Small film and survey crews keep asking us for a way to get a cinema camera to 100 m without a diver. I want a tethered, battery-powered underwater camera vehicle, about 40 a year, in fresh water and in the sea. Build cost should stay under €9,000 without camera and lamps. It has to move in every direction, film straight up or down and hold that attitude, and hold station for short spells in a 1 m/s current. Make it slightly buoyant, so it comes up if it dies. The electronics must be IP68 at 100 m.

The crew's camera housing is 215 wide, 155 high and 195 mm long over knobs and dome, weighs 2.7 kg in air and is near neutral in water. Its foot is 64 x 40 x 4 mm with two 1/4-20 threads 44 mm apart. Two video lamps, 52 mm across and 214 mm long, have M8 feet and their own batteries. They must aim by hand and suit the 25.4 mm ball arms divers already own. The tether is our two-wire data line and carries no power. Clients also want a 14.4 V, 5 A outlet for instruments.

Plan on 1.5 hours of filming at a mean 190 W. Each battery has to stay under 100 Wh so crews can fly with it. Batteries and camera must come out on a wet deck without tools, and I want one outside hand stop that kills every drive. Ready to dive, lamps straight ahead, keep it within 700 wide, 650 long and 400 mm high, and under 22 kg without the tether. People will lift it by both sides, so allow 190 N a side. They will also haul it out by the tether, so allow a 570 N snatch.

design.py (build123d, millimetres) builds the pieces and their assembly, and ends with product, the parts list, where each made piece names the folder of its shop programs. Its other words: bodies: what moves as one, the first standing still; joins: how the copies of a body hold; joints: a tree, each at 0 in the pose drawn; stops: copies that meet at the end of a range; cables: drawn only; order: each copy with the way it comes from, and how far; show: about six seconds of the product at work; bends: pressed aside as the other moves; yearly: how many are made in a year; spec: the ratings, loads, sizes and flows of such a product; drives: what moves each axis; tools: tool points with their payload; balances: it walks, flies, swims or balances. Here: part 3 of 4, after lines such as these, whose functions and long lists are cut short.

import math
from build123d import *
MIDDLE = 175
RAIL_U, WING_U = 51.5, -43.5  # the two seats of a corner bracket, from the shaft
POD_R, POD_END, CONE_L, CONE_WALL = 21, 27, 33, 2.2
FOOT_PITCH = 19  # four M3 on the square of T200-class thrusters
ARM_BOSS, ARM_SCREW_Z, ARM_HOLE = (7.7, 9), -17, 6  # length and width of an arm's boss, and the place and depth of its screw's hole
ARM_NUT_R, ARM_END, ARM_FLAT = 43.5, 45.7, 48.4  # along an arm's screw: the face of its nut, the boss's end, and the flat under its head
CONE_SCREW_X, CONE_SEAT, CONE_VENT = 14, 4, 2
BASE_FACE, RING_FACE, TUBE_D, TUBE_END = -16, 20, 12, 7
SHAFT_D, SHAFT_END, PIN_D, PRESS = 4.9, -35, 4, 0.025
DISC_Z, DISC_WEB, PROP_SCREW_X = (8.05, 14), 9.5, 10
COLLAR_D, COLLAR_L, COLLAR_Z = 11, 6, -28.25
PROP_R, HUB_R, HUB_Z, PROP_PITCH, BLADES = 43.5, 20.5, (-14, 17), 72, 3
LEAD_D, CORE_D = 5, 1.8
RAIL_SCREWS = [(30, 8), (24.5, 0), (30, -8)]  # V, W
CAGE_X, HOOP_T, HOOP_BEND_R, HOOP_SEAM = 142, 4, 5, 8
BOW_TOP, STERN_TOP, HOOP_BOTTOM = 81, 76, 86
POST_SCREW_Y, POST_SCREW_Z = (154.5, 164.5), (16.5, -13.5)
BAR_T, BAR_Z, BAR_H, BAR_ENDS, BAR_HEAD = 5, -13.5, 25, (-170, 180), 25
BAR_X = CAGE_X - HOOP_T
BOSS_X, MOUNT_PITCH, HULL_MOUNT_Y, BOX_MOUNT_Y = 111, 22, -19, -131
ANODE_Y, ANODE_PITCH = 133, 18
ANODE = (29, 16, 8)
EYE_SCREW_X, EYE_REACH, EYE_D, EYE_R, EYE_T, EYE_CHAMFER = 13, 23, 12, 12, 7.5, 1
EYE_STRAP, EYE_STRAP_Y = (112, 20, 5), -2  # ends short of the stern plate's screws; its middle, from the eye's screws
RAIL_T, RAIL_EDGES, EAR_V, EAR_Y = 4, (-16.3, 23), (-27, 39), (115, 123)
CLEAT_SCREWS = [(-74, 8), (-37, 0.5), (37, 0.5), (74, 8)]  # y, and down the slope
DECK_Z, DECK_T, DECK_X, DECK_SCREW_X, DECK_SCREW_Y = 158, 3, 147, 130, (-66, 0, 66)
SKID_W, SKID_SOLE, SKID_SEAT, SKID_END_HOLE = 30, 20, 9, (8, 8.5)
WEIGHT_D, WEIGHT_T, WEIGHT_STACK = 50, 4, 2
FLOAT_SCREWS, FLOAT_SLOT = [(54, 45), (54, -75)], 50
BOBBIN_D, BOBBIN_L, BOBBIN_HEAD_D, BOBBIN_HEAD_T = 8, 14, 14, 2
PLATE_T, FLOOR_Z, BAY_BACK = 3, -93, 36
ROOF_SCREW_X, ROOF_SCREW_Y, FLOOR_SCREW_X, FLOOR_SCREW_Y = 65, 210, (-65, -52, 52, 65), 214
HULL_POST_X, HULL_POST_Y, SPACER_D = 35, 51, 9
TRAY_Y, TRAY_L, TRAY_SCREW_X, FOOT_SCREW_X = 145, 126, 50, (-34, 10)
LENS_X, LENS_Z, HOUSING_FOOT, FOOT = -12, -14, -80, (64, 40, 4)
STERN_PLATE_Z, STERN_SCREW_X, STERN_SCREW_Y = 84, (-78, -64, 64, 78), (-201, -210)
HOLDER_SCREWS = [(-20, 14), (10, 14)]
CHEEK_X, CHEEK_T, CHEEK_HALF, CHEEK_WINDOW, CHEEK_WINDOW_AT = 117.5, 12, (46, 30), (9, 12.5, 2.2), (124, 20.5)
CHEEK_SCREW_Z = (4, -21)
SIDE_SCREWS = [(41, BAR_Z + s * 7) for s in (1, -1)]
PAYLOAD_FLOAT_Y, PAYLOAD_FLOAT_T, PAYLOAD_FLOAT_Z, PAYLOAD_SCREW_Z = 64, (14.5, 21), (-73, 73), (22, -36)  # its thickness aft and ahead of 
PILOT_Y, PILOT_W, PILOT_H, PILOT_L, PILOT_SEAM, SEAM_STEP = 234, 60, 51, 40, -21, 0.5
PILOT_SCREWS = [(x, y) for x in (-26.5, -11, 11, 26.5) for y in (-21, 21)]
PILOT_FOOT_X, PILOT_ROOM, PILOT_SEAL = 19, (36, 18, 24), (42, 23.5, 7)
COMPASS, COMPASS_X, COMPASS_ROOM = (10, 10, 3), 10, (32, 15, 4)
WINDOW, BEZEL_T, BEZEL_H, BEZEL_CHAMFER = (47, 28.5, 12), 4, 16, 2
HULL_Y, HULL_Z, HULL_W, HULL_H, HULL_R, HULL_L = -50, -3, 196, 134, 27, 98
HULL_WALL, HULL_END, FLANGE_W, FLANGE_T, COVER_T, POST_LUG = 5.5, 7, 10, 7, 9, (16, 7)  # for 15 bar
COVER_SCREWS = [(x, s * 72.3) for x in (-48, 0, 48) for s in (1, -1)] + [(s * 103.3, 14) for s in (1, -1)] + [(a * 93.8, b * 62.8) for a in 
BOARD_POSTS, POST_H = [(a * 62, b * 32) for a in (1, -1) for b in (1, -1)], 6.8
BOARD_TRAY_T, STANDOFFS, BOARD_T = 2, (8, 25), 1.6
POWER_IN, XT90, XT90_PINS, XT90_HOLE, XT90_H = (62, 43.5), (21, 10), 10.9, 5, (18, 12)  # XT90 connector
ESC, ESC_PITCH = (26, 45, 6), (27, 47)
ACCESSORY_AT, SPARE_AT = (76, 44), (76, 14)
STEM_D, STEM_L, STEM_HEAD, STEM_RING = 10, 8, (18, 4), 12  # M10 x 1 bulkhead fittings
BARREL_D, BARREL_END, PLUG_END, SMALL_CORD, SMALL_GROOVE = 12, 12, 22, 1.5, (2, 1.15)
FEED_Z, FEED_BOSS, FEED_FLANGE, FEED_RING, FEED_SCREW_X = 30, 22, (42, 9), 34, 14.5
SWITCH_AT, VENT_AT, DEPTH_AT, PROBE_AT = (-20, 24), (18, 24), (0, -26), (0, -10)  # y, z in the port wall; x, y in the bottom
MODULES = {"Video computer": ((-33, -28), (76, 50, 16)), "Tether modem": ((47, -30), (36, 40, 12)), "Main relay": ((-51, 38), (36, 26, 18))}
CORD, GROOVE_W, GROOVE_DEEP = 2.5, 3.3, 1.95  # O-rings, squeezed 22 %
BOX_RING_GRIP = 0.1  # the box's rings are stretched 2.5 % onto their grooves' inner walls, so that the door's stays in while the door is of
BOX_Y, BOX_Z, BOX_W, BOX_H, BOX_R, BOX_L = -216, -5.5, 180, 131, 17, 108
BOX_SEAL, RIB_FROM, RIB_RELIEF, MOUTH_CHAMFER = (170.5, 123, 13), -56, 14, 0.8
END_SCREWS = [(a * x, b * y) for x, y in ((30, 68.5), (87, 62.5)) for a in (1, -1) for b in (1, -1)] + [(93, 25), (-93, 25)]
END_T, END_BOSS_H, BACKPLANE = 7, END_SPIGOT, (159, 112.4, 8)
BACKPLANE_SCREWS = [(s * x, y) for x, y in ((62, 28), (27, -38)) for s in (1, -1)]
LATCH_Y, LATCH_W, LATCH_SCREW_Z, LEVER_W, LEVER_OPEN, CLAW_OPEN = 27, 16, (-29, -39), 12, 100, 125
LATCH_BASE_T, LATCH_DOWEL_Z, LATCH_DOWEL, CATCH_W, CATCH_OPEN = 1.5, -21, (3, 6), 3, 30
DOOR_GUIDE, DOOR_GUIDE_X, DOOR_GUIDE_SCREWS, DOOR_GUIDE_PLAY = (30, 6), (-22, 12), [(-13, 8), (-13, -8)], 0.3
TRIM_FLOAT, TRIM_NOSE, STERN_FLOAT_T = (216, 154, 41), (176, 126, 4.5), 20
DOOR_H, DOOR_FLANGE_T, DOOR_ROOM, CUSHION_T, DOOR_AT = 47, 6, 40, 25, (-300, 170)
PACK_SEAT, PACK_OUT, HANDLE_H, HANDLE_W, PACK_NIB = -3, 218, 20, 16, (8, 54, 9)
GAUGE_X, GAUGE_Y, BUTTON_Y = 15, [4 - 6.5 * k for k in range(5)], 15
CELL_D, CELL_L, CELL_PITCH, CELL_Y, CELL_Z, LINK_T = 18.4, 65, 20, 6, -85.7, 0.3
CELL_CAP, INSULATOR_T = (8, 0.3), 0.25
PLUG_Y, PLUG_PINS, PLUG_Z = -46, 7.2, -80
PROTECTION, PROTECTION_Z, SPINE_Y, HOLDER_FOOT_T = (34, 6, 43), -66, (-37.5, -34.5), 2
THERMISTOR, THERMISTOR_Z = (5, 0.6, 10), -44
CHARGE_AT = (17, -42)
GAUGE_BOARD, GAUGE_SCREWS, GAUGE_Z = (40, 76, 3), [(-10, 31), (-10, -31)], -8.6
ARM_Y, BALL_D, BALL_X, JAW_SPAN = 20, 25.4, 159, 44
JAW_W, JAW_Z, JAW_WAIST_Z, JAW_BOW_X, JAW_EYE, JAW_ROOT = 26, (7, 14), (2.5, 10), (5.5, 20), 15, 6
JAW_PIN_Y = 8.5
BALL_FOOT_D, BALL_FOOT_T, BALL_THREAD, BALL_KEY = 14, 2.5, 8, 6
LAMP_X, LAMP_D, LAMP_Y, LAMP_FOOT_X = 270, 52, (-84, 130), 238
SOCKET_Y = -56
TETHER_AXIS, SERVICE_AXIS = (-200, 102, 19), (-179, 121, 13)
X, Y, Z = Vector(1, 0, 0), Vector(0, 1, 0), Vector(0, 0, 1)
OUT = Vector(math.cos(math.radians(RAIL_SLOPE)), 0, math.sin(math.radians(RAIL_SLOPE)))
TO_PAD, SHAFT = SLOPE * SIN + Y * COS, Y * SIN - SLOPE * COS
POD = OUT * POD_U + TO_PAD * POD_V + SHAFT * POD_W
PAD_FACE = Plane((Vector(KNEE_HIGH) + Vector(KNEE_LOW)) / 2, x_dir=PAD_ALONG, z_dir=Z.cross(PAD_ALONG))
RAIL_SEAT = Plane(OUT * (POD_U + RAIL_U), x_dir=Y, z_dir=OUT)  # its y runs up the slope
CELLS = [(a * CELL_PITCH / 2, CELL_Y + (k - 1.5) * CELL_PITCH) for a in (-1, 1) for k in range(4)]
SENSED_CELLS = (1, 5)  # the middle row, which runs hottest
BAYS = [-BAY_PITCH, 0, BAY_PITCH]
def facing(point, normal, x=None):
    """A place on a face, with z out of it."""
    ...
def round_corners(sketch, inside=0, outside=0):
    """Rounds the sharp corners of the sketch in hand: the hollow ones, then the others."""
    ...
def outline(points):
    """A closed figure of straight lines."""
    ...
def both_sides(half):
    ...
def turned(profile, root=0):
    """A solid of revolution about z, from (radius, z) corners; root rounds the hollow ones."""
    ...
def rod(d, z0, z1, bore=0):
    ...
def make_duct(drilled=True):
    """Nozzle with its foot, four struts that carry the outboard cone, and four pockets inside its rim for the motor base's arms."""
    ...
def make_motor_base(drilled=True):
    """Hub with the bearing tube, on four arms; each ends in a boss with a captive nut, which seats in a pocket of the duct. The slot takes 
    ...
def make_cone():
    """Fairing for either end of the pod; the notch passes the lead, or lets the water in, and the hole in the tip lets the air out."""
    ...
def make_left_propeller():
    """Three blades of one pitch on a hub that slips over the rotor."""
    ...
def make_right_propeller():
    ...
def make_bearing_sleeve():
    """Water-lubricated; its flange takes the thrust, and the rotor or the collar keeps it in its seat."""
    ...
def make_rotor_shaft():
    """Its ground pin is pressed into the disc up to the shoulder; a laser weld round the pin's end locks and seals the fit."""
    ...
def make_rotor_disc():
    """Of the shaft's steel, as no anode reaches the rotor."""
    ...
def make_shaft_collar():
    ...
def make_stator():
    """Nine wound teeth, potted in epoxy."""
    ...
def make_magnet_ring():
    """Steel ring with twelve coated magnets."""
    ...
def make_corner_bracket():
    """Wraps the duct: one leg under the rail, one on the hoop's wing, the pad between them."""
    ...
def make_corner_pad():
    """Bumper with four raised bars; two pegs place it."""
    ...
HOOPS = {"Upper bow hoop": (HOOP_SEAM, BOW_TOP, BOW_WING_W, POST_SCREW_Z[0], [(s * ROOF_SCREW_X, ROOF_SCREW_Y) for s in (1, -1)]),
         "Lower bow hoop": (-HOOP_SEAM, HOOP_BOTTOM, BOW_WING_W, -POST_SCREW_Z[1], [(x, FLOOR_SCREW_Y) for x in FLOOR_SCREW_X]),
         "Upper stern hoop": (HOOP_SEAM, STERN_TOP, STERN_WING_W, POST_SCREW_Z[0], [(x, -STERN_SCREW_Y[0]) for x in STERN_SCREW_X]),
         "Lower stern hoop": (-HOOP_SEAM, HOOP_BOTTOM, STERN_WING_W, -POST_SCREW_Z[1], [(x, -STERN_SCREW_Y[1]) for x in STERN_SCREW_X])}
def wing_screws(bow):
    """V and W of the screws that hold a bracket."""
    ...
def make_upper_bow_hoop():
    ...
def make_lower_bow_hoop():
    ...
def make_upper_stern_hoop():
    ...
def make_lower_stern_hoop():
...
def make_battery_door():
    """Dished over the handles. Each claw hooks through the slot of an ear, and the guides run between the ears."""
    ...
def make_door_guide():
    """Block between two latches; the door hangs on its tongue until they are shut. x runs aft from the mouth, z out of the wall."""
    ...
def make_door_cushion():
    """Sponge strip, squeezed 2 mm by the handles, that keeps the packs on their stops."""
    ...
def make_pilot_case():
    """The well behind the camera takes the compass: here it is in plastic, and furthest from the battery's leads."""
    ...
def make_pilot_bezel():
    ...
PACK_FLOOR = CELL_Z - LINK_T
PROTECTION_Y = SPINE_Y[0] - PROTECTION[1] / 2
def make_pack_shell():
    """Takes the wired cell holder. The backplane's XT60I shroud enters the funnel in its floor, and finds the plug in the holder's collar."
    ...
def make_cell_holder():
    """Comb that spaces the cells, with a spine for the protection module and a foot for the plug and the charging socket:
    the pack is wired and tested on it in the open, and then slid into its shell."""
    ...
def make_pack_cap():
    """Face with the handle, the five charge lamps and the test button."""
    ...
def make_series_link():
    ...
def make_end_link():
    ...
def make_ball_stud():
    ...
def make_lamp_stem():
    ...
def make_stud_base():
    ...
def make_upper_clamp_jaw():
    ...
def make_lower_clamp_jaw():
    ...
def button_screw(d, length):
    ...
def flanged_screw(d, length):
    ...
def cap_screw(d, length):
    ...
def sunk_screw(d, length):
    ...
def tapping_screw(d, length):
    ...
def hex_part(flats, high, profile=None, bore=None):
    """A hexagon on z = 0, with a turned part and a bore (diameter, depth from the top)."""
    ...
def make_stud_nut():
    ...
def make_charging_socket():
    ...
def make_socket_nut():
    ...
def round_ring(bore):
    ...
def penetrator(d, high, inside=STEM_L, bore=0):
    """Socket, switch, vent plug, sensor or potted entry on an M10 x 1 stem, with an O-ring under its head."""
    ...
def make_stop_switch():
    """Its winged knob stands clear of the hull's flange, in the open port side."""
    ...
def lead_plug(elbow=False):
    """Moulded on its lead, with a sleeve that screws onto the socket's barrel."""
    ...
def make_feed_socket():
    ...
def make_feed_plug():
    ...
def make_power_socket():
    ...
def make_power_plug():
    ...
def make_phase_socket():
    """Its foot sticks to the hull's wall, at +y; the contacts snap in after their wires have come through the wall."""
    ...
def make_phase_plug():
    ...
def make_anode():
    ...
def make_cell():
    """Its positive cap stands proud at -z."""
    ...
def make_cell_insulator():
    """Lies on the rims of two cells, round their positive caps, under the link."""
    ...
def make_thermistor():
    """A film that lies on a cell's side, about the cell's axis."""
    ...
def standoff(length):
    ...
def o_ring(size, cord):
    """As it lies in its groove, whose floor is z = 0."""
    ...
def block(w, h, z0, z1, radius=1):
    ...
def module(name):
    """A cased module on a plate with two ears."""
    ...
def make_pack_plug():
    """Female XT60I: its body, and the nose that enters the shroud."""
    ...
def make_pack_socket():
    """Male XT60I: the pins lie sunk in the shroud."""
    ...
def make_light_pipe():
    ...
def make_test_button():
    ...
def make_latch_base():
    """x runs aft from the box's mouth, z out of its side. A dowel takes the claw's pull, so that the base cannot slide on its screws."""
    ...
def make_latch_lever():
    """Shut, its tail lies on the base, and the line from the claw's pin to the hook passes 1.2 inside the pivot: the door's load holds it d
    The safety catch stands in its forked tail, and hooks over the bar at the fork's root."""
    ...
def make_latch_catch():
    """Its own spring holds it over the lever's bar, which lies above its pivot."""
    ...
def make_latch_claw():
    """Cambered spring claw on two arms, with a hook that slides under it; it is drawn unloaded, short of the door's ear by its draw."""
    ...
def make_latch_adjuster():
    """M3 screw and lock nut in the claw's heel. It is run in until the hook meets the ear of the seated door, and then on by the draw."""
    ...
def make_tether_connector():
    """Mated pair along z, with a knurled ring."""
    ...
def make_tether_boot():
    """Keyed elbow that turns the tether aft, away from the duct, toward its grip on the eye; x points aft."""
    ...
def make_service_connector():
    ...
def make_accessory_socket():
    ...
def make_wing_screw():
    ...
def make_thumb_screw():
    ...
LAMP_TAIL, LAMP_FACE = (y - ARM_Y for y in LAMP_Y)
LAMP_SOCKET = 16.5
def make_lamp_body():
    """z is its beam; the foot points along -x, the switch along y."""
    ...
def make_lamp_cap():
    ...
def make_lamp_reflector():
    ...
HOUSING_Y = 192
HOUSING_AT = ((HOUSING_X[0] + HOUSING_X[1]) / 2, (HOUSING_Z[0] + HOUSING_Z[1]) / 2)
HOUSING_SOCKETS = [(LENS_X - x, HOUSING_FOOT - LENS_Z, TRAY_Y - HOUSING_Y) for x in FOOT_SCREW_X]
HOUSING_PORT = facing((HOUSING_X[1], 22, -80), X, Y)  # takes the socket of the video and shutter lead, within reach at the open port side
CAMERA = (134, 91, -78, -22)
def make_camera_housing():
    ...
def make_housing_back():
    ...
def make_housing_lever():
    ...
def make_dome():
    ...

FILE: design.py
def make_dome_shade():
    """Port ring with two long and two short petals."""
    with BuildPart() as shade:
        add(turned([(38, 14), (57, 14), (64, 20), (67, 32), (67, 82), (64.5, 82), (63, 37), (59, 37), (59, 35), (54, 34), (54, 30), (46, 30), (46, 28.5), (42, 28.5), (42, 27), (38, 27)]))
        with BuildSketch(Plane.YZ) as notch:
            outline(both_sides([(62, 90), (57, 72), (42, 40), (28, 38), (22, 50)]))
            round_corners(notch, 5, 5)
        extrude(amount=70, both=True, mode=Mode.SUBTRACT)
    return shade.part


def make_camera():
    """Micro Four Thirds body with its 8 mm fisheye."""
    with BuildPart() as camera:
        with Locations(HOUSING_AT):
            add(block(*CAMERA, 8))
        add(turned([(0, CAMERA[3]), (29, CAMERA[3]), (29, 0), (31, 2), (31, 40), (27, 40), (27, 36), (20, 36), (12, 43), (0, 45)]))
    return camera.part


def make_pilot_camera():
    with BuildPart() as camera:
        add(block(PILOT_ROOM[0] - 0.4, PILOT_ROOM[1] - 0.4, -PILOT_ROOM[2], -12, 4))
        add(turned([(0, -12), (7, -12), (7, -6), (8.5, -6), (8.5, -1.5), (6, -1.5), (3, -0.6), (0, -0.4)]))
    return camera.part


# ---------------------------------------------------------------- where each copy stands

def spot(x, y, z):
    return Vector(x, y, z + MIDDLE)


def at(x, y, z, normal=Z, along=None):
    return facing(spot(x, y, z), normal, along)


def mirrored(v, signs):
    return Vector(v.X * signs[0], v.Y * signs[1], v.Z * signs[2])


def on(place, *point):
    """A point given in a piece's own coordinates."""
    return (place * Pos(*point)).position


def way(place, *direction):
    return on(place, *direction) - place.position


FLIP = Rot(180, 0, 0)
SIDES = (1, -1)
CORNERS = [(sx, sy, sz) for sz in SIDES for sy in SIDES for sx in SIDES]
EDGES = [(sx, 1, sz) for sz in SIDES for sx in SIDES]
HANDS = [sx * sy * sz for sx, sy, sz in CORNERS]
PODS = [at(*mirrored(POD, c), mirrored(SHAFT, c), mirrored(OUT, c)) for c in CORNERS]
MOTORS = [pod * Rot(0, 0, 180 * (hand > 0)) for pod, hand in zip(PODS, HANDS)]  # y is the side where the lead leaves
BRACKETS = [pod * Rot(180 * (hand < 0), 0, 0) for pod, hand in zip(PODS, HANDS)]
WING_SCREWS = [(k, v, w) for k, corner in enumerate(CORNERS) for v, w in wing_screws(corner[1] > 0)]
CONES = [p for pod in MOTORS for p in (pod * Pos(0, 0, -POD_END) * Rot(0, 180, 0), pod * Pos(0, 0, POD_END))]
RAILS = [at(*mirrored(RAIL_SEAT.origin, c), mirrored(OUT, c), Y * (c[0] * c[2])) for c in EDGES]
CENTRE = at(0, 0, 0, Z, X)
HULL, BOX = at(0, HULL_Y, HULL_Z, -Y, X), at(0, BOX_Y, BOX_Z, -Y, X)
PACKS = [BOX * Pos(x, 0, PACK_SEAT + PACK_OUT * (x < 0)) for x in BAYS]
DOOR_BACK = DOOR_H + STERN_FLOAT_T
DOOR = facing((*DOOR_AT, DOOR_BACK), -Z, -X)
PILOT = at(0, PILOT_Y, BOW_TOP + PLATE_T + PILOT_H / 2, Y, -X)
HOUSING = at(LENS_X, HOUSING_Y, LENS_Z, Y, -X)
LAMPS = [at(s * LAMP_X, ARM_Y, BAR_Z, Y, X * s) for s in SIDES]
CLAMPS = [at(s * (BALL_X + JAW_SPAN / 2), ARM_Y, BAR_Z, Z, X) for s in SIDES]
STERN_PLATES = [at(0, STERN_SCREW_Y[0], STERN_PLATE_Z, Z, X), at(0, STERN_SCREW_Y[1], -HOOP_BOTTOM, -Z, -X)]
LEVELS = [HULL_FLOOR + POST_H + BOARD_TRAY_T]
LEVELS += [LEVELS[0] + STANDOFFS[0], LEVELS[0] + sum(STANDOFFS) + BOARD_T]
ESC_TERMINALS = [(sx * (1 + sy / 2) * ESC_PITCH[0], sz * 44) for sx, sy, sz in CORNERS]
BACKPLANE_AT = BOX * Pos(0, 0, END_BOSS_H - BOX_L)
FLOATS = {hand: [at(0, 0, s * DECK_Z, Z * -s, X * -s) for s in SIDES] for hand in SIDES}
BOBBINS = [(s * x, y, sz) for sz in SIDES for s in SIDES for x, y in FLOAT_SCREWS]
MOUNTS = [(s, y) for y in (HULL_MOUNT_Y, BOX_MOUNT_Y) for s in SIDES]
EYE = at(0, STERN_SCREW_Y[0], STERN_TOP, Z, X)
TETHER = at(0, *TETHER_AXIS[:2], X, -Y)
ACCESSORY_PORT, SPARE_PORT = (HULL * Pos(*place, COVER_T) for place in (ACCESSORY_AT, SPARE_AT))
PILOT_PORT, CAMERA_PORT = PILOT * Pos(0, 0, -PILOT_L) * FLIP, HOUSING * HOUSING_PORT
FEED_HALVES = [HULL * Pos(0, FEED_Y, COVER_T), BOX * Pos(0, BOX_FEED_Y, -BOX_L - END_T) * FLIP]
UNDER_FLOATS = [at(x, y, -DECK_Z - DECK_T, -Z) for x, y, s in BOBBINS if s < 0]
LATCH_PIECES = ("Latch base", "Latch lever", "Latch claw", "Latch adjuster", "Latch catch")
CELL_PLACES = [p * Pos(0, y, CELL_Z + CELL_L / 2) * Rot(180 * (k % 2), 0, 0) for p in PACKS for k, (_, y) in enumerate(CELLS[:4])]

AT = {
    "Duct": PODS, "Motor base": [p * Rot(0, 0, 45) for p in MOTORS], "Stator": MOTORS, "Magnet ring": PODS, "Rotor disc": PODS, "Rotor shaft": PODS, "Cone": CONES,
    "Right propeller": [p for p, hand in zip(PODS, HANDS) if hand > 0],
    "Left propeller": [p for p, hand in zip(PODS, HANDS) if hand < 0],
    "Bearing sleeve": [p for pod in PODS for p in (pod * Pos(0, 0, -POD_END) * FLIP, pod * Pos(0, 0, TUBE_END))],
    "Shaft collar": [p * Pos(0, 0, COLLAR_Z) for p in PODS],
    "Collar screw": [p * facing((SHAFT_D / 2 + 3, 0, COLLAR_Z - COLLAR_L / 2), X) for p in PODS],
    "Propeller screw": [p * Pos(s * PROP_SCREW_X, 0, HUB_Z[1]) for p in PODS for s in SIDES],
    **{name: [p * Rot(0, 0, 45 + 90 * k) * facing((r, 0, ARM_SCREW_Z), X, Z) for p in PODS for k in range(4)] for name, r in (("Arm nut", ARM_NUT_R - 2.4), ("Arm screw", ARM_FLAT))},
    "Cone screw": [p * Pos(s * CONE_SCREW_X, 0, CONE_SEAT) for p in CONES for s in SIDES],
    "Foot insert": [p * facing((RAIL_U, a * FOOT_PITCH / 2, b * FOOT_PITCH / 2), X) for p in PODS for a in SIDES for b in SIDES],
    "Foot screw": [p * facing((RAIL_U + RAIL_T, a * FOOT_PITCH / 2, b * FOOT_PITCH / 2), X) for p in PODS for a in SIDES for b in SIDES],
    "Corner bracket": BRACKETS,
    "Corner pad": [p * PAD_FACE.location for p in BRACKETS],
    "Bracket screw": [BRACKETS[k] * facing((WING_U - HOOP_T, v, w), -X) for k, v, w in WING_SCREWS],
    "Ear screw": [p * facing((RAIL_U + RAIL_T, v, w), X) for p in BRACKETS for v, w in RAIL_SCREWS],
    "Upper bow hoop": [CENTRE], "Upper stern hoop": [CENTRE * Rot(0, 0, 180)], "Lower bow hoop": [CENTRE * Rot(0, 180, 0)], "Lower stern hoop": [CENTRE * FLIP],
    "Post screw": [at(sx * CAGE_X, sy * y, POST_SCREW_Z[sz < 0], X * sx) for sx, sy, sz in CORNERS for y in POST_SCREW_Y],
    "Side bar": [at(BAR_X, 0, 0, X, Y), at(BAR_T - BAR_X, 0, 0, X, Y)],
    "Mount block": [at(s * (BAR_X - BAR_T), y, BAR_Z, X * s, Y) for s, y in MOUNTS],
    "Mount screw": [at(s * BAR_X, y + k * MOUNT_PITCH / 2, BAR_Z, X * s) for s, y in MOUNTS for k in SIDES],
    "Rail": RAILS,
    "Cleat": [at(0, 0, 0, Z * sz, X * sx) for sx, _, sz in EDGES],
    "Cleat screw": [p * Pos(y, -s, RAIL_T) for p in RAILS for y, s in CLEAT_SCREWS],
    "Deck": [at(0, 0, s * DECK_Z, Z * s, X * s) for s in SIDES],
    "Deck screw": [at(s * DECK_SCREW_X, y, DECK_Z + DECK_T) for s in SIDES for y in DECK_SCREW_Y],
    "Skid": [at(s * DECK_SCREW_X, 0, -DECK_Z - DECK_T, -Z, X) for s in SIDES],

    "Skid screw": [at(s * DECK_SCREW_X, y, -DECK_Z - DECK_T - SKID_SEAT, -Z) for s in SIDES for y in DECK_SCREW_Y],
    "Right float": FLOATS[1], "Left float": FLOATS[-1],
    "Float bobbin": [at(x, y, s * DECK_Z, Z * -s) for x, y, s in BOBBINS]
                    + [at(s * (PAYLOAD_FLOAT_X - BOBBIN_L), PAYLOAD_FLOAT_Y, z, X * s) for s in SIDES for z in PAYLOAD_SCREW_Z],
    "Float screw": [at(x, y, DECK_Z + DECK_T) for x, y, s in BOBBINS if s > 0] + [at(s * SIDE_PLATE_X, PAYLOAD_FLOAT_Y, z, X * s) for s in SIDES for z in PAYLOAD_SCREW_Z],
    "Trim weight": [p * Pos(0, 0, k * WEIGHT_T) for k in range(WEIGHT_STACK) for p in UNDER_FLOATS],
    "Weight screw": [p * Pos(0, 0, WEIGHT_STACK * WEIGHT_T) for p in UNDER_FLOATS],
    "Anode": [at(s * (BAR_X - BAR_T), ANODE_Y, BAR_Z, X * s, Y) for s in SIDES],
    "Anode screw": [at(s * BAR_X, ANODE_Y + k * ANODE_PITCH / 2, BAR_Z, X * s) for s in SIDES for k in SIDES],
    "Tether eye": [EYE], "Eye strap": [EYE * Pos(0, 0, -HOOP_T)],
    "Eye screw": [EYE * Pos(s * EYE_SCREW_X, 0, -HOOP_T - EYE_STRAP[2]) * FLIP for s in SIDES],
    "Payload float": [at(0, PAYLOAD_FLOAT_Y, 0, Y, -X)],
    "Side plate": [at(SIDE_PLATE_X, 0, 0, X, Y), at(PLATE_T - SIDE_PLATE_X, 0, 0, X, Y)],
    "Side spacer": [at(s * SIDE_PLATE_X, y, z, X * s) for s in SIDES for y, z in SIDE_SCREWS],
    "Side screw": [at(s * (SIDE_PLATE_X - PLATE_T), y, z, X * -s) for s in SIDES for y, z in SIDE_SCREWS],
    "Bay cheek": [at(0, POST_SCREW_Y[0], 0, Y * -s, X * s) for s in SIDES],
    "Cheek screw": [at(s * CHEEK_X, POST_SCREW_Y[0], z, X * -s) for s in SIDES for z in CHEEK_SCREW_Z],
    "Bay roof": [at(0, 0, BOW_TOP, Z, X)], "Bay floor": [at(0, 0, FLOOR_Z, Z, X)], "Camera tray": [at(0, TRAY_Y, HOUSING_FOOT, Z, X)],
    "Roof spacer": [at(s * HULL_POST_X, HULL_POST_Y, HULL_Z + HULL_H / 2) for s in SIDES],
    "Floor post": [at(s * HULL_POST_X, HULL_POST_Y, FLOOR_Z) for s in SIDES],
    "Floor spacer": [at(x, FLOOR_SCREW_Y, FLOOR_Z) for x in FLOOR_SCREW_X],
    "Roof screw": [at(s * ROOF_SCREW_X, ROOF_SCREW_Y, BOW_TOP + PLATE_T) for s in SIDES],
    "Bay nut": [*(at(s * ROOF_SCREW_X, ROOF_SCREW_Y, BOW_TOP - HOOP_T, -Z) for s in SIDES), *(at(x, FLOOR_SCREW_Y, FLOOR_Z - PLATE_T, -Z) for x in FLOOR_SCREW_X)],
    "Roof post screw": [at(s * HULL_POST_X, HULL_POST_Y, BOW_TOP + PLATE_T) for s in SIDES],
    "Floor post screw": [at(s * HULL_POST_X, HULL_POST_Y, FLOOR_Z - PLATE_T, -Z) for s in SIDES],
    "Floor screw": [at(x, FLOOR_SCREW_Y, HOOP_T - HOOP_BOTTOM) for x in FLOOR_SCREW_X],
    "Tray screw": [at(s * TRAY_SCREW_X, TRAY_Y, FLOOR_Z - PLATE_T, -Z) for s in SIDES],
    "Thumb screw": [at(x, TRAY_Y, FLOOR_Z - PLATE_T, -Z) for x in FOOT_SCREW_X],
    "Stern plate": STERN_PLATES,
    "Stern spacer": [at(x, STERN_SCREW_Y[0], STERN_TOP) for x in STERN_SCREW_X],
    "Upper stern screw": [STERN_PLATES[0] * Pos(x, 0, PLATE_T) for x in STERN_SCREW_X],
    "Lower stern screw": [STERN_PLATES[1] * Pos(x, 0, PLATE_T) for x in STERN_SCREW_X],
    "Connector holder": [STERN_PLATES[0] * Pos(0, 0, PLATE_T)],
    "Holder screw": [STERN_PLATES[0] * Pos(x, y, 0) * FLIP for x, y in HOLDER_SCREWS],
    "Tether connector": [TETHER], "Tether boot": [TETHER], "Service connector": [at(0, *SERVICE_AXIS[:2], X)],
    "Accessory socket": [at(BAR_X, SOCKET_Y, BAR_Z, X, Y)],
    "Socket screw": [at(BAR_X + 4, SOCKET_Y + s * 12, BAR_Z, X) for s in SIDES],
    "Blanking screw": [at(-BAR_X, SOCKET_Y + s * 12, BAR_Z, -X) for s in SIDES],
    "Hull": [HULL], "Hull cover": [HULL], "Hull O-ring": [HULL * Pos(0, 0, -GROOVE_DEEP)],
    "Cover screw": [HULL * Pos(x, y, COVER_T) for x, y in COVER_SCREWS],
    "Thruster socket": [HULL * p for p in THRUSTER_PORTS], "Thruster plug": [HULL * p for p in THRUSTER_PORTS],
    "Signal socket": [HULL * p for p in SIGNAL_PORTS], "Signal plug": [HULL * p for p in SIGNAL_PORTS],
    "Accessory port": [ACCESSORY_PORT], "Accessory plug": [ACCESSORY_PORT],
    "Camera socket": [CAMERA_PORT], "Camera plug": [CAMERA_PORT], "Blanking plug": [SPARE_PORT],
    "Phase socket": [HULL * p for p in PHASE_PLACES], "Phase plug": [HULL * p for p in PHASE_PLACES],
    "Stop switch": [HULL * SWITCH_PORT], "Depth sensor": [HULL * DEPTH_PORT], "Vent plug": [HULL * VENT_PORT, DOOR * DOOR_PORT], "Gland": [PILOT_PORT],
    "Stem O-ring": [p * Pos(0, 0, SMALL_CORD / 2) for p in (*(HULL * p for p in HULL_PORTS), ACCESSORY_PORT, SPARE_PORT, PILOT_PORT, CAMERA_PORT, DOOR * DOOR_PORT)],
    "Feed socket": FEED_HALVES[:1], "Feed plug": FEED_HALVES[1:], "Feed O-ring": [p * Pos(0, 0, SMALL_CORD / 2) for p in FEED_HALVES],
    **{name: [p * Pos(s * FEED_SCREW_X, 0, -thick) * FLIP for s in SIDES] for name, p, thick in zip(("Feed socket screw", "Feed plug screw"), FEED_HALVES, (COVER_T, END_T))},
    "Power socket": [HULL * Pos(*POWER_IN, LEVELS[1] + BOARD_T)], "Power plug": [HULL * Pos(*POWER_IN, LEVELS[1] + BOARD_T)],
    "Leak probe": [HULL * in_wall(*PROBE_AT, -1) * Pos(0, 0, -HULL_WALL) * FLIP],
    **{name: [HULL * Pos(*place) * FLIP] for name, (place, _) in MODULES.items()},
    "Module screw": [HULL * Pos(x, y, -2) * FLIP for name in MODULES for x, y in module_screws(name)],
    "Thermal pad": [HULL * Pos(0, 0, HULL_FLOOR)],
    "Speed controller": [HULL * Pos(sx * (1 + sy / 2) * ESC_PITCH[0], sz * ESC_PITCH[1] / 2, HULL_FLOOR + POST_H - ESC[2]) for sx, sy, sz in CORNERS],
    "Board tray": [HULL * Pos(0, 0, HULL_FLOOR + POST_H)],
    "Short standoff": [HULL * Pos(x, y, LEVELS[0]) for x, y in BOARD_POSTS],
    "Power board": [HULL * Pos(0, 0, LEVELS[1])],
    "Long standoff": [HULL * Pos(x, y, LEVELS[1] + BOARD_T) for x, y in BOARD_POSTS],
    "Control board": [HULL * Pos(0, 0, LEVELS[2])],
    "Board screw": [HULL * Pos(x, y, LEVELS[2] + BOARD_T) for x, y in BOARD_POSTS] + [BACKPLANE_AT * Pos(x, y, BOARD_T) for x, y in BACKPLANE_SCREWS],
    "Battery box": [BOX], "Box end plate": [BOX * Pos(0, 0, -BOX_L)], "Trim float": [BOX * Pos(0, 0, -BOX_L - END_T)],
    "Door guide": [BOX * p for p in DOOR_GUIDES], "Guide screw": [BOX * p * Pos(x, y, DOOR_GUIDE[1]) for p in DOOR_GUIDES for x, y in DOOR_GUIDE_SCREWS],
    "Box O-ring": [BOX * Pos(0, 0, -GROOVE_DEEP), BOX * Pos(0, 0, GROOVE_DEEP - BOX_L) * FLIP],
    "End plate screw": [BOX * Pos(x, y, -BOX_L - END_T) * FLIP for x, y in END_SCREWS],
    "Backplane": [BACKPLANE_AT], "Pack socket": [BACKPLANE_AT * Pos(x, PLUG_Y, BOARD_T) for x in BAYS],
    **{name: [BOX * p for p in LATCHES] for name in LATCH_PIECES},
    "Latch screw": [BOX * p * Pos(x, 0, LATCH_BASE_T) for p in LATCHES for x in LATCH_SCREW_Z],
    "Latch dowel": [BOX * p * Pos(LATCH_DOWEL_Z, 0, LATCH_BASE_T - LATCH_DOWEL[1]) for p in LATCHES],
    "Battery door": [DOOR], "Door cushion": [DOOR * Pos(0, 0, DOOR_ROOM)], "Stern float": [DOOR * Pos(0, 0, DOOR_H)],
    "Pack shell": PACKS, "Pack cap": PACKS, "Cell holder": PACKS,
    "Thermistor": [p * Pos(*CELLS[k], THERMISTOR_Z) * Rot(0, 0, 180 * (CELLS[k][0] < 0)) for p in PACKS for k in SENSED_CELLS],
    "Cell": [p * Pos(x, y, CELL_Z + CELL_L / 2) * Rot(180 * (k % 2), 0, 0) for p in PACKS for k, (x, y) in enumerate(CELLS)],
    "Cell insulator": [p * Pos(0, 0, CELL_CAP[1] - CELL_L / 2) * FLIP for p in CELL_PLACES],
    "Series link": [p * Pos(0, CELL_Y + k * CELL_PITCH, CELL_Z + (-LINK_T if k else CELL_L)) for p in PACKS for k in (-1, 1, 0)],
    "End link": [p * Pos(0, CELL_Y + 1.5 * s * CELL_PITCH, CELL_Z + CELL_L) for p in PACKS for s in SIDES],
    "Pack plug": [p * Pos(0, PLUG_Y, PLUG_Z) for p in PACKS], "Charging socket": [p * Pos(*CHARGE_AT, PACK_FLOOR) * FLIP for p in PACKS],
    "Socket nut": [p * Pos(*CHARGE_AT, PACK_FLOOR + HOLDER_FOOT_T) for p in PACKS],
    "Protection module": [p * Pos(0, PROTECTION_Y, PROTECTION_Z) for p in PACKS],
    "Gauge board": [p * Pos(0, 0, GAUGE_Z) for p in PACKS],
    "Gauge screw": [p * Pos(x, y, GAUGE_Z) * FLIP for p in PACKS for x, y in GAUGE_SCREWS],
    "Light pipe": [p * Pos(GAUGE_X, 0, 0) for p in PACKS],
    "Test button": [p * Pos(GAUGE_X, BUTTON_Y, GAUGE_Z + BOARD_T) for p in PACKS],
    "Pilot case": [PILOT], "Pilot bezel": [PILOT], "Pilot window": [PILOT], "Pilot camera": [PILOT], "Pilot O-ring": [PILOT * Pos(0, 0, -SMALL_GROOVE[1])],
    "Compass": [PILOT * Pos(COMPASS_X, 0, -PILOT_ROOM[2])],
    "Bezel screw": [PILOT * Pos(x, y, BEZEL_T) for x, y in PILOT_SCREWS],
    "Pilot screw": [at(s * PILOT_FOOT_X, ROOF_SCREW_Y, BOW_TOP - HOOP_T, -Z) for s in SIDES],
    **{name: [HOUSING] for name in ("Camera housing", "Housing back", "Housing lever", "Dome", "Dome shade", "Camera")},
    "Ball stud": [at(s * BALL_X, ARM_Y, BAR_Z, X * s) for s in SIDES],
    "Stud base": [at(s * BAR_X, ARM_Y, BAR_Z, X * s, Y) for s in SIDES],
    "Stud nut": [at(s * (BAR_X - BAR_T), ARM_Y, BAR_Z, X * -s, Z) for s in SIDES],
    "Lamp stem": [at(s * (BALL_X + JAW_SPAN), ARM_Y, BAR_Z, X * -s) for s in SIDES],
    "Upper clamp jaw": CLAMPS, "Lower clamp jaw": [p * FLIP for p in CLAMPS],
    "Clamp screw": [p * Pos(0, 0, JAW_WAIST_Z[1]) for p in CLAMPS], "Clamp pin": [p * Pos(0, JAW_PIN_Y, -JAW_WAIST_Z[1]) for p in CLAMPS],
    **{name: LAMPS for name in ("Lamp body", "Lamp cap", "Lamp reflector", "Lamp emitter", "Lamp glass")},
}


def copies(name, piece):
    return [place * piece for place in AT[name]]


if __name__ == "__main__":
    assembly = Compound(children=[
        *copies("Hull", make_hull()),  # Hull
        *copies("Hull cover", make_hull_cover()),  # Hull cover
        *copies("Battery box", make_battery_box()),  # Battery box
        *copies("Box end plate", make_box_end_plate()),  # Box end plate
        *copies("Trim float", make_trim_float()),  # Trim float
        *copies("Stern float", make_stern_float()),  # Stern float
        *copies("Battery door", make_battery_door()),  # Battery door
        *copies("Door cushion", make_door_cushion()),  # Door cushion
        *copies("Door guide", make_door_guide()),  # Door guide
        *copies("Side bar", make_side_bar()),  # Side bar
        *copies("Mount block", make_mount_block()),  # Mount block
        *copies("Tether eye", make_tether_eye()),  # Tether eye
        *copies("Eye strap", make_eye_strap()),  # Eye strap
        *copies("Upper bow hoop", make_upper_bow_hoop()),  # Upper bow hoop
        *copies("Lower bow hoop", make_lower_bow_hoop()),  # Lower bow hoop
        *copies("Upper stern hoop", make_upper_stern_hoop()),  # Upper stern hoop
        *copies("Lower stern hoop", make_lower_stern_hoop()),  # Lower stern hoop
        *copies("Corner bracket", make_corner_bracket()),  # Corner bracket
        *copies("Corner pad", make_corner_pad()),  # Corner pad
        *copies("Rail", make_rail()),  # Rail
        *copies("Cleat", make_cleat()),  # Cleat
        *copies("Deck", make_deck()),  # Deck
        *copies("Skid", make_skid()),  # Skid
        *copies("Trim weight", make_trim_weight()),  # Trim weight
        *copies("Right float", make_right_float()),  # Right float
        *copies("Left float", make_left_float()),  # Left float
        *copies("Float bobbin", make_float_bobbin()),  # Float bobbin
        *copies("Bay roof", make_bay_roof()),  # Bay roof
        *copies("Bay floor", make_bay_floor()),  # Bay floor
        *copies("Side plate", make_side_plate()),  # Side plate
        *copies("Payload float", make_payload_float()),  # Payload float
        *copies("Bay cheek", make_bay_cheek()),  # Bay cheek
        *copies("Camera tray", make_camera_tray()),  # Camera tray
        *copies("Roof spacer", make_roof_spacer()),  # Roof spacer
        *copies("Floor post", make_floor_post()),  # Floor post
        *copies("Floor spacer", make_floor_spacer()),  # Floor spacer
        *copies("Stern plate", make_stern_plate()),  # Stern plate
        *copies("Stern spacer", make_stern_spacer()),  # Stern spacer
        *copies("Connector holder", make_connector_holder()),  # Connector holder
        *copies("Duct", make_duct()),  # Duct
        *copies("Motor base", make_motor_base()),  # Motor base
        *copies("Cone", make_cone()),  # Cone
        *copies("Right propeller", make_right_propeller()),  # Right propeller
        *copies("Left propeller", make_left_propeller()),  # Left propeller
        *copies("Bearing sleeve", make_bearing_sleeve()),  # Bearing sleeve
        *copies("Rotor shaft", make_rotor_shaft()),  # Rotor shaft
        *copies("Rotor disc", make_rotor_disc()),  # Rotor disc
        *copies("Shaft collar", make_shaft_collar()),  # Shaft collar
        *copies("Stator", make_stator()),  # Stator
        *copies("Magnet ring", make_magnet_ring()),  # Magnet ring
        *copies("Thermal pad", make_thermal_pad()),  # Thermal pad
        *copies("Board tray", make_board_tray()),  # Board tray
        *copies("Power board", make_power_board()),  # Power board
        *copies("Control board", make_control_board()),  # Control board
        *copies("Backplane", make_backplane()),  # Backplane
        *copies("Pack shell", make_pack_shell()),  # Pack shell
        *copies("Pack cap", make_pack_cap()),  # Pack cap
        *copies("Cell holder", make_cell_holder()),  # Cell holder
        *copies("Series link", make_series_link()),  # Series link
        *copies("End link", make_end_link()),  # End link
        *copies("Gauge board", make_gauge_board()),  # Gauge board
        *copies("Pack plug", make_pack_plug()),  # Pack plug
        *copies("Pack socket", make_pack_socket()),  # Pack socket
        *copies("Charging socket", make_charging_socket()),  # Charging socket
        *copies("Socket nut", make_socket_nut()),  # Socket nut
        *copies("Light pipe", make_light_pipe()),  # Light pipe
        *copies("Test button", make_test_button()),  # Test button
        *copies("Latch base", make_latch_base()),  # Latch base
        *copies("Latch lever", make_latch_lever()),  # Latch lever
        *copies("Latch claw", make_latch_claw()),  # Latch claw
        *copies("Latch adjuster", make_latch_adjuster()),  # Latch adjuster
        *copies("Latch catch", make_latch_catch()),  # Latch catch
        *copies("Pilot case", make_pilot_case()),  # Pilot case
        *copies("Pilot bezel", make_pilot_bezel()),  # Pilot bezel
        *copies("Pilot camera", make_pilot_camera()),  # Pilot camera
        *copies("Compass", block(*COMPASS[:2], -COMPASS[2], 0)),  # Compass
        *copies("Camera housing", make_camera_housing()),  # Camera housing
        *copies("Housing back", make_housing_back()),  # Housing back
        *copies("Housing lever", make_housing_lever()),  # Housing lever
        *copies("Dome", make_dome()),  # Dome
        *copies("Dome shade", make_dome_shade()),  # Dome shade
        *copies("Camera", make_camera()),  # Camera
        *copies("Ball stud", make_ball_stud()),  # Ball stud
        *copies("Stud base", make_stud_base()),  # Stud base
        *copies("Stud nut", make_stud_nut()),  # Stud nut
        *copies("Lamp stem", make_lamp_stem()),  # Lamp stem
        *copies("Upper clamp jaw", make_upper_clamp_jaw()),  # Upper clamp jaw
        *copies("Lower clamp jaw", make_lower_clamp_jaw()),  # Lower clamp jaw
        *copies("Lamp body", make_lamp_body()),  # Lamp body
        *copies("Lamp cap", make_lamp_cap()),  # Lamp cap
        *copies("Lamp reflector", make_lamp_reflector()),  # Lamp reflector
        *copies("Tether connector", make_tether_connector()),  # Tether connector
        *copies("Tether boot", make_tether_boot()),  # Tether boot
        *copies("Service connector", make_service_connector()),  # Service connector
        *copies("Accessory socket", make_accessory_socket()),  # Accessory socket
        *copies("Gland", penetrator(12, 16, bore=LEAD_D + 0.4)),  # Gland
        *copies("Thruster socket", penetrator(BARREL_D, BARREL_END)),  # Thruster socket
        *copies("Signal socket", penetrator(BARREL_D, BARREL_END)),  # Signal socket
        *copies("Accessory port", penetrator(BARREL_D, BARREL_END)),  # Accessory port
        *copies("Thruster plug", lead_plug()),  # Thruster plug
        *copies("Signal plug", lead_plug()),  # Signal plug
        *copies("Accessory plug", lead_plug(elbow=True)),  # Accessory plug
        *copies("Camera socket", penetrator(BARREL_D, BARREL_END)),  # Camera socket
        *copies("Camera plug", lead_plug(elbow=True)),  # Camera plug
        *copies("Blanking plug", penetrator(14, 18)),  # Blanking plug
        *copies("Phase socket", make_phase_socket()),  # Phase socket
        *copies("Phase plug", make_phase_plug()),  # Phase plug
        *copies("Feed socket", make_feed_socket()),  # Feed socket
        *copies("Feed plug", make_feed_plug()),  # Feed plug
        *copies("Power socket", make_power_socket()),  # Power socket
        *copies("Power plug", make_power_plug()),  # Power plug
        *copies("Leak probe", block(12, 8, 0, 3)),  # Leak probe
        *copies("Anode", make_anode()),  # Anode
        *copies("Thumb screw", make_thumb_screw()),  # Thumb screw
        *copies("Lamp emitter", rod(20, LAMP_FACE - 12, LAMP_FACE - 8)),  # Lamp emitter
        *copies("Lamp glass", rod(LAMP_D - 7, LAMP_FACE - 4, LAMP_FACE - 1)),  # Lamp glass
        *copies("Clamp screw", make_wing_screw()),  # Clamp screw
        *copies("Pilot window", block(*WINDOW[:2], 0, WINDOW[2], 8)),  # Pilot window
        *copies("Pilot O-ring", o_ring(PILOT_SEAL, SMALL_CORD)),  # Pilot O-ring
        *copies("Hull O-ring", o_ring(HULL_SEAL, CORD)),  # Hull O-ring
        *copies("Box O-ring", o_ring(inset(BOX_SEAL, (GROOVE_W - CORD) / 2 + BOX_RING_GRIP), CORD)),  # Box O-ring
        *copies("Stem O-ring", round_ring(STEM_RING)),  # Stem O-ring
        *copies("Feed O-ring", round_ring(FEED_RING)),  # Feed O-ring
        *copies("Stop switch", make_stop_switch()),  # Stop switch
        *copies("Vent plug", penetrator(11, 12)),  # Vent plug
        *copies("Depth sensor", penetrator(13, 9, 10)),  # Depth sensor
        *copies("Video computer", module("Video computer")),  # Video computer
        *copies("Tether modem", module("Tether modem")),  # Tether modem
        *copies("Main relay", module("Main relay")),  # Main relay
        *copies("Speed controller", block(*ESC[:2], 0, ESC[2], 2)),  # Speed controller
        *copies("Protection module", block(*PROTECTION[:2], 0, PROTECTION[2])),  # Protection module
        *copies("Cell", make_cell()),  # Cell
        *copies("Cell insulator", make_cell_insulator()),  # Cell insulator
        *copies("Thermistor", make_thermistor()),  # Thermistor
        *copies("Short standoff", standoff(STANDOFFS[0])),  # Short standoff
        *copies("Long standoff", standoff(STANDOFFS[1])),  # Long standoff
        *copies("Side spacer", make_roof_spacer()),  # Side spacer
        *copies("Side screw", button_screw(4, 25)),  # Side screw
        *copies("Cheek screw", sunk_screw(4, 20)),  # Cheek screw
        *copies("Clamp pin", rod(3, 0, 20)),  # Clamp pin
        *copies("Latch dowel", rod(LATCH_DOWEL[0], 0, LATCH_DOWEL[1])),  # Latch dowel
        *copies("Foot insert", rod(4, -4, 0, 3)),  # Foot insert
        *copies("Arm nut", hex_part(5.5, 2.4, bore=(3, 2.4))),  # Arm nut
        *copies("Collar screw", rod(3, -3, 0)),  # Collar screw
        *copies("Socket screw", button_screw(3, 10)),  # Socket screw
        *copies("Pilot screw", sunk_screw(4, 16)),  # Pilot screw
        *copies("Post screw", sunk_screw(4, 10)),  # Post screw
        *copies("Foot screw", sunk_screw(3, 8)),  # Foot screw
        *copies("Cover screw", cap_screw(4, 16)),  # Cover screw
        *copies("End plate screw", cap_screw(4, 16)),  # End plate screw
        *copies("Propeller screw", button_screw(3, 8)),  # Propeller screw
        *copies("Module screw", button_screw(3, 6)),  # Module screw
        *copies("Board screw", button_screw(3, 6)),  # Board screw
        *copies("Latch screw", button_screw(3, 6)),  # Latch screw
        *copies("Guide screw", button_screw(3, 10)),  # Guide screw
        *copies("Blanking screw", button_screw(3, 6)),  # Blanking screw
        *copies("Feed socket screw", button_screw(3, 14)),  # Feed socket screw
        *copies("Feed plug screw", button_screw(3, 12)),  # Feed plug screw
        *copies("Bezel screw", button_screw(2.5, 10)),  # Bezel screw
        *copies("Bracket screw", button_screw(4, 12)),  # Bracket screw
        *copies("Ear screw", button_screw(4, 10)),  # Ear screw
        *copies("Cleat screw", flanged_screw(4, 8)),  # Cleat screw
        *copies("Mount screw", button_screw(5, 35)),  # Mount screw
        *copies("Deck screw", button_screw(4, 8)),  # Deck screw
        *copies("Skid screw", button_screw(4, 16)),  # Skid screw
        *copies("Float screw", button_screw(4, 12)),  # Float screw
        *copies("Weight screw", button_screw(4, 20)),  # Weight screw
        *copies("Eye screw", button_screw(4, 16)),  # Eye screw
        *copies("Anode screw", button_screw(5, 12)),  # Anode screw
        *copies("Roof screw", button_screw(4, 12)),  # Roof screw
        *copies("Bay nut", hex_part(7, 3.2, bore=(4, 3.2))),  # Bay nut
        *copies("Roof post screw", button_screw(4, 30)),  # Roof post screw
        *copies("Floor post screw", button_screw(4, 35)),  # Floor post screw
        *copies("Floor screw", button_screw(4, 20)),  # Floor screw
        *copies("Tray screw", button_screw(4, 12)),  # Tray screw
        *copies("Upper stern screw", button_screw(4, 20)),  # Upper stern screw
        *copies("Lower stern screw", button_screw(4, 8)),  # Lower stern screw
        *copies("Arm screw", button_screw(3, 8)),  # Arm screw
        *copies("Cone screw", tapping_screw(2.2, 9.5)),  # Cone screw
        *copies("Gauge screw", tapping_screw(2.2, 6.5)),  # Gauge screw
        *copies("Holder screw", tapping_screw(2.9, 9.5)),  # Holder screw
    ])


# ---------------------------------------------------------------- the product

def name(piece, *numbers):
    """Copies of a piece by number from 0; all of them if none is given."""
    return [f"{piece}-{k + 1}" for k in numbers or range(len(AT[piece]))]


def one(piece, k=0):
    return f"{piece}-{k + 1}"


def share(piece, k, among):
    """The copies of a piece that belong to the k-th of several like groups."""
    each = len(AT[piece]) // among
    return name(piece, *range(k * each, (k + 1) * each))


def place_of(copy):
    piece, _, number = copy.rpartition("-")
    return AT[piece][int(number) - 1]


def xyz(v):
    return [round(c, 4) for c in v]


def put(names, direction, travel):
    return {"put": [names] if isinstance(names, str) else names, "from": xyz(direction), "travel": travel}


def drive(names, travel, sign=1):
    """Steps that bring copies in along their own z, those of one direction together."""
    steps = {}
    for copy in names:
        steps.setdefault(tuple(xyz(way(place_of(copy), 0, 0, sign))), []).append(copy)
    return [put(group, direction, travel) for direction, group in steps.items()]


def group(title, steps, direction, travel):
    return [{"group": title, "steps": steps}, put("@" + title, direction, travel)]


def made(material, finish, *pieces):
    return {p: {"folder": p.lower().replace(" ", "_"), "material": material, "finish": finish} for p in pieces}


def standard(size, *pieces):
    return {p: {"bought": size, "material": "stainless steel 316", "finish": "stainless steel"} for p in pieces}


def unit(title, material, finish, grams, threads=()):
    return {"bought": title, "material": material, "finish": finish, "grams": grams, **({"threads": list(threads)} if threads else {})}


def thread(male, d, pitch, start, end):
    return {"male": male, "d": d, "pitch": pitch, "from": xyz(Vector(start)), "to": xyz(Vector(end))}


ALLOY, SHEET, STEEL, ACETAL = "aluminium 6061-T6", "aluminium 5052-H32", "stainless steel 316", "acetal (POM)"
LAMINATE = "phenolic laminate"
BLACK, RED = "#2c2c2f anodised aluminium", "#e0201e plastic"
MOTOR = "frameless flooded brushless outrunner motor 28 x 14, 14.4 V 20 A, 300 rpm/V, sensorless"
LAMP = "LED diving video lamp 60 W, 100 m, with its own protected battery"
CASE = "underwater camera housing with dome port, 100 m"

# Four latches are each set to pull 825 N, against 2.2 kN of the O-ring and the cushion
LATCH = "stainless adjustable over-centre draw latch 900 N, with a spring claw of 1100 N/mm, a hook set by screw and lock nut, and a sprung safety catch"
TETHER_PAIR = "underwater tether connector pair, 4 poles, 300 m, with a keyed elbow boot"
THRUSTER_PAIR = "underwater connector, bulkhead socket M10 x 1 and keyed plug moulded on its lead, 3 poles 25 A, 300 m"
SIGNAL_PAIR = "underwater connector, bulkhead socket M10 x 1 and keyed plug moulded on its lead, 6 poles 5 A, 300 m"
ACCESSORY_PAIR = "underwater connector, bulkhead socket M10 x 1 and keyed plug moulded on its lead, 2 poles 10 A, 300 m"
FEED_PAIR = "blind-mate underwater connector, flanged, 2 poles 100 A and 4 of 2 A, floats 1 mm, 300 m"
PHASE_PAIR = "keyed and latched wire connector with crimp contacts, 3 poles 25 A, socket on a self-adhesive foot"
POWER_PAIR = "XT90 connector, board socket and lead plug, 90 A"
STEM_THREAD = [thread(True, STEM_D, 1, (0, 0, 0), (0, 0, -STEM_L))]
BARREL_THREAD, SLEEVE_THREAD = ([thread(male, BARREL_D, 1, Z * STEM_HEAD[1], Z * BARREL_END)] for male in (True, False))
FEED_THREADS = [thread(False, 3, 0.5, X * s * FEED_SCREW_X, X * s * FEED_SCREW_X + Z * (FEED_FLANGE[1] - 2)) for s in SIDES]

# Screws into metal are set with thread lock, which also keeps the sea out of the threads; so are the propeller and collar screws and the lamp stems.
# The foot and arm screws have a nylon patch instead, as thread lock cracks PC.
PIECES = {
    **made(ALLOY, BLACK, "Hull", "Hull cover", "Battery box", "Box end plate", "Battery door", "Side bar", "Corner bracket", "Pilot bezel",
           "Ball stud", "Lamp stem", "Upper clamp jaw", "Lower clamp jaw", "Mount block", "Float bobbin", "Tether eye", "Eye strap"),
    **made(ALLOY, BLACK, "Roof spacer", "Floor post", "Floor spacer", "Stern spacer"),
    **made(SHEET, BLACK, *HOOPS, "Cleat"), **made(SHEET, "aluminium", "Board tray", "Stud base"),
    **made(LAMINATE, "#4c4d50 plastic", "Rail", "Deck", "Bay roof", "Bay floor", "Stern plate", "Side plate"),
    **made(ACETAL, "black plastic", "Pilot case", "Camera tray", "Bay cheek"), **made("HDPE", "black plastic", "Skid"), **made(ACETAL, "white plastic", "Bearing sleeve"),
    **made("PC", "#303033 plastic", "Duct", "Motor base", "Cone"), **made("PA12", "#303033 plastic", "Connector holder", "Door guide"),
    **made("PA12", "#48484a plastic", "Pack shell", "Pack cap", "Cell holder"), **made("PA12", RED, "Right propeller", "Left propeller"),
    **made("foam", "#e0201e paint", "Right float", "Left float"),  # rigid closed-cell PVC of 160 kg/m3 under polyurethane paint
    **made("foam", "black foam", "Trim float", "Stern float", "Payload float"),  # the same rigid PVC, bare
    **made("foam", "black foam", "Door cushion"),  # soft EPDM sponge
    **made("rubber EPDM", "#f03434 plastic", "Corner pad"), **made("silicone", "light blue plastic", "Thermal pad"),
    **made(STEEL, "stainless steel", "Rotor disc", "Rotor shaft", "Shaft collar"), **made(STEEL, "black paint", "Trim weight"), **made("copper", "copper", "Series link", "End link"),
    **made("FR4", "green plastic", "Power board", "Control board", "Backplane", "Gauge board"),
    **standard("ISO7380 M2.5x10", "Bezel screw"), **standard("ISO7380 M3x6", "Board screw", "Latch screw", "Module screw", "Blanking screw"),
    **standard("ISO7380 M3x8", "Propeller screw"), **standard("ISO7380 M3x10", "Socket screw", "Guide screw"),
    **standard("ISO7380 M3x12", "Feed plug screw"), **standard("ISO7380 M3x14", "Feed socket screw"),
    **standard("ISO7380 M4x8", "Deck screw", "Lower stern screw"), **standard("ISO7380 M4x10", "Ear screw"),
    **standard("ISO7380 M4x12", "Bracket screw", "Float screw", "Tray screw", "Roof screw"), **standard("ISO4032 M4", "Bay nut"), **standard("ISO7380 M4x16", "Skid screw", "Eye screw"),
    **standard("ISO7380 M4x20", "Upper stern screw", "Weight screw", "Floor screw"), **standard("ISO7380 M5x12", "Anode screw"),
    **standard("ISO7380 M4x25", "Side screw"), **standard("ISO7380 M4x30", "Roof post screw"), **standard("ISO7380 M4x35", "Floor post screw"),
    **standard("ISO7380 M5x35", "Mount screw"), **standard("ISO10642 M4x20", "Cheek screw"), **standard("ISO7040 M8", "Stud nut"),
    **standard("ISO10642 M3x8", "Foot screw"), **standard("ISO10642 M4x10", "Post screw"), **standard("ISO10642 M4x16", "Pilot screw"),
    **standard("ISO4762 M4x16", "Cover screw", "End plate screw"), **standard("ISO4026 M3x3", "Collar screw"), **standard("ISO2338 3x6", "Latch dowel"),
    **standard("TAPPING 2.2x9.5", "Cone screw"), **standard("TAPPING 2.2x6.5", "Gauge screw"), **standard("TAPPING 2.9x9.5", "Holder screw"),
    "Cleat screw": unit("flanged button head screw M4 x 8, A4", STEEL, "stainless steel", 1.6, [thread(True, 4, 0.7, (0, 0, 0), (0, 0, -8))]),
    "Clamp pin": unit("grooved pin ISO 8745 3 x 20, A4", STEEL, "stainless steel", 1.1), "Charging socket": {"bought": "JACK 5.5x2.1"},
    "Socket nut": unit("panel nut M8 x 1, 10 across flats", "brass C360", "brass", 0.6, [thread(False, 8, 1, (0, 0, 0), (0, 0, 2))]),
    "Arm screw": {"bought": "ISO7380 M3x8", "material": STEEL, "finish": "blackened steel"}, **standard("ISO4032 M3", "Arm nut"),
    "Foot insert": {"bought": "INSERT M3x4"}, "Gland": unit("potted cable penetrator M10 x 1 for a 5 mm lead, 300 m", ALLOY, BLACK, 6, STEM_THREAD),
    "Thruster socket": unit(THRUSTER_PAIR, ALLOY, BLACK, 7, STEM_THREAD + BARREL_THREAD), "Thruster plug": unit(THRUSTER_PAIR, "TPU", "black plastic", 4, SLEEVE_THREAD),
    **{piece: unit(SIGNAL_PAIR, ALLOY, BLACK, 7, STEM_THREAD + BARREL_THREAD) for piece in ("Signal socket", "Camera socket")},
    **{piece: unit(SIGNAL_PAIR, "TPU", "black plastic", 4, SLEEVE_THREAD) for piece in ("Signal plug", "Camera plug")},
    "Accessory port": unit(ACCESSORY_PAIR, ALLOY, BLACK, 7, STEM_THREAD + BARREL_THREAD), "Accessory plug": unit(ACCESSORY_PAIR, "TPU", "black plastic", 4, SLEEVE_THREAD),
    "Blanking plug": unit("blanking plug M10 x 1, 300 m", ALLOY, BLACK, 9, STEM_THREAD),
    "Phase socket": unit(PHASE_PAIR, "PA6", "white plastic", 2), "Phase plug": unit(PHASE_PAIR, "PA6", "white plastic", 2),
    "Feed socket": unit(FEED_PAIR, "PPS-GF40", "black plastic", 48, FEED_THREADS), "Feed plug": unit(FEED_PAIR, "PPS-GF40", "black plastic", 46, FEED_THREADS),
    "Power socket": unit(POWER_PAIR, "PA6", "yellow plastic", 7), "Power plug": unit(POWER_PAIR, "PA6", "yellow plastic", 8),
    "Leak probe": unit("leak probe with a sponge tip, self-adhesive, 3.3 V", "foam", "blue plastic", 0.5),
    "Anode": unit("zinc anode 29 x 16 x 8, two M5", "zinc", "zinc", 23, [thread(False, 5, 0.8, X * s * ANODE_PITCH / 2, X * s * ANODE_PITCH / 2 - Z * ANODE[2]) for s in SIDES]),
    "Stator": unit(MOTOR, "copper", "copper", 58), "Magnet ring": unit(MOTOR, STEEL, "blackened steel", 48),
    "Speed controller": unit("reversible sensorless speed controller 30 A, 7 to 26 V, with heat spreader", ALLOY, "blue plastic", 16),
    "Video computer": unit("video encoder and camera control computer 5 V 6 W", ALLOY, "aluminium", 85),
    "Tether modem": unit("two-wire tether modem 9 to 18 V 3 W", ALLOY, "aluminium", 25),
    "Main relay": unit("solid-state DC relay 100 A 30 V with soft start, self-powered from its input through a 1 A fuse, for a dry contact", ALLOY, "black plastic", 40),
    "Stop switch": unit("sealed rotary stop switch 5 A, M10 x 1, 300 m", ALLOY, BLACK, 14, STEM_THREAD),
    "Vent plug": unit("vacuum test plug with overpressure relief, M10 x 1, 300 m", ALLOY, BLACK, 8, STEM_THREAD),
    "Depth sensor": unit("pressure sensor 30 bar, I2C 3.3 V, M10 x 1", ALLOY, "aluminium", 9, STEM_THREAD),
    "Hull O-ring": unit("O-ring 185 x 2.5 NBR 70", "rubber NBR", "black rubber", 3.6),
    "Box O-ring": unit("O-ring 172 x 2.5 NBR 70", "rubber NBR", "black rubber", 3.4),
    "Pilot O-ring": unit("O-ring 36 x 1.5 NBR 70", "rubber NBR", "black rubber", 0.3),
    **{piece: {"bought": f"ORING {bore}x{SMALL_CORD}", "material": "rubber NBR", "finish": "black rubber"} for piece, bore in (("Stem O-ring", STEM_RING), ("Feed O-ring", FEED_RING))},
    **{piece: unit(f"hexagon standoff M3 x {length}, male and female", "brass C360", "brass", 0.2 * length,
                   [thread(True, 3, 0.5, (0, 0, 0), (0, 0, -6)), thread(False, 3, 0.5, (0, 0, length), (0, 0, length - 6))])
       for piece, length in zip(("Short standoff", "Long standoff"), STANDOFFS)},
    "Cell": unit("lithium-ion cell 18650, 3.6 V 3.4 Ah, 12 A", "steel DC01", "#3f7fbf plastic", 46),
    "Cell insulator": unit("twin insulating ring for 18650 cells, fish paper 0.25, self-adhesive", "card", "green plastic", 0.15),
    "Protection module": unit("4S battery protection module 24 A with balancing, a 60 C cut-off for a thermistor on the cells, reverse blocking and a charging port", "FR4", "green plastic", 18),
    "Thermistor": unit("film thermistor NTC 10k B3435 with leads, self-adhesive", "PET", "#c08020 plastic", 0.2),
    "Pack plug": unit("XT60I connector, female, 60 A, with a signal contact", "PA6", "yellow plastic", 5),
    "Pack socket": unit("XT60I connector, male, board type, 60 A, with a signal contact", "PA6", "yellow plastic", 4),
    "Light pipe": unit("five-way light pipe 3 mm", "PC", "#20d050 plastic", 0.4),
    "Test button": unit("tactile switch 6 x 6 with cap, 50 mA", "PA6", "black plastic", 0.4),
    "Latch base": unit(LATCH, STEEL, "stainless steel", 9), "Latch lever": unit(LATCH, STEEL, "stainless steel", 10),
    "Latch claw": {**unit(LATCH, "stainless spring steel 301", "stainless steel", 5), "flexible": True},
    "Latch adjuster": unit(LATCH, STEEL, "stainless steel", 0.6), "Latch catch": unit(LATCH, STEEL, "stainless steel", 0.6),
    "Pilot window": unit("acrylic window 47 x 28.5, lapped and polished to 12 +-0.05", "acrylic", "clear", 18),
    "Pilot camera": unit("wide-angle camera module 1080p, 5 V 1 W", "ABS", "#30304a plastic", 14),
    "Compass": unit("three-axis compass module MMC5983MA, 5 V supply, I2C at 3.3 V, self-adhesive", "FR4", "green plastic", 0.5),
    "Camera housing": unit(CASE, ALLOY, "#2a2a2c paint", 950, [*(thread(False, 6.35, 1.27, p, Vector(p) + Y * 8) for p in HOUSING_SOCKETS),
                                                               thread(False, STEM_D, 1, HOUSING_PORT.position, on(HOUSING_PORT, 0, 0, -STEM_L - 2))]),
    "Housing back": unit(CASE, "PC", "#2a2a2c plastic", 320),
    "Housing lever": unit(CASE, "PC", RED, 4), "Dome": unit(CASE, "glass", "clear", 190), "Dome shade": unit(CASE, ALLOY, BLACK, 390),
    "Camera": unit("Micro Four Thirds camera with 8 mm f/1.8 lens and its own battery", "ABS", "#15151c plastic", 890),
    "Thumb screw": unit("knurled thumb screw 1/4-20 UNC x 22", STEEL, "stainless steel", 21, [thread(True, 6.35, 1.27, (0, 0, 0), (0, 0, -22))]),
    "Clamp screw": unit("wing screw M6 x 25", STEEL, "black plastic", 13, [thread(True, 6, 1, (0, 0, 0), (0, 0, -25))]),
    "Lamp body": unit(LAMP, ALLOY, "#555557 paint", 470, [thread(False, 8, 1.25, X * (LAMP_FOOT_X - LAMP_X + BALL_FOOT_T), X * (LAMP_FOOT_X - LAMP_X + LAMP_SOCKET)),
                                                          thread(False, 42, 1.5, Z * (LAMP_TAIL + 9), Z * (LAMP_TAIL + 19))]),
    "Lamp cap": unit(LAMP, ALLOY, "#b4b4b6 paint", 35, [thread(True, 42, 1.5, Z * (LAMP_TAIL + 9), Z * (LAMP_TAIL + 17))]),
    "Lamp reflector": unit(LAMP, ALLOY, "white paint", 10),
    "Lamp emitter": unit(LAMP, "silicone", "yellow plastic", 3), "Lamp glass": unit(LAMP, "glass", "clear", 12),
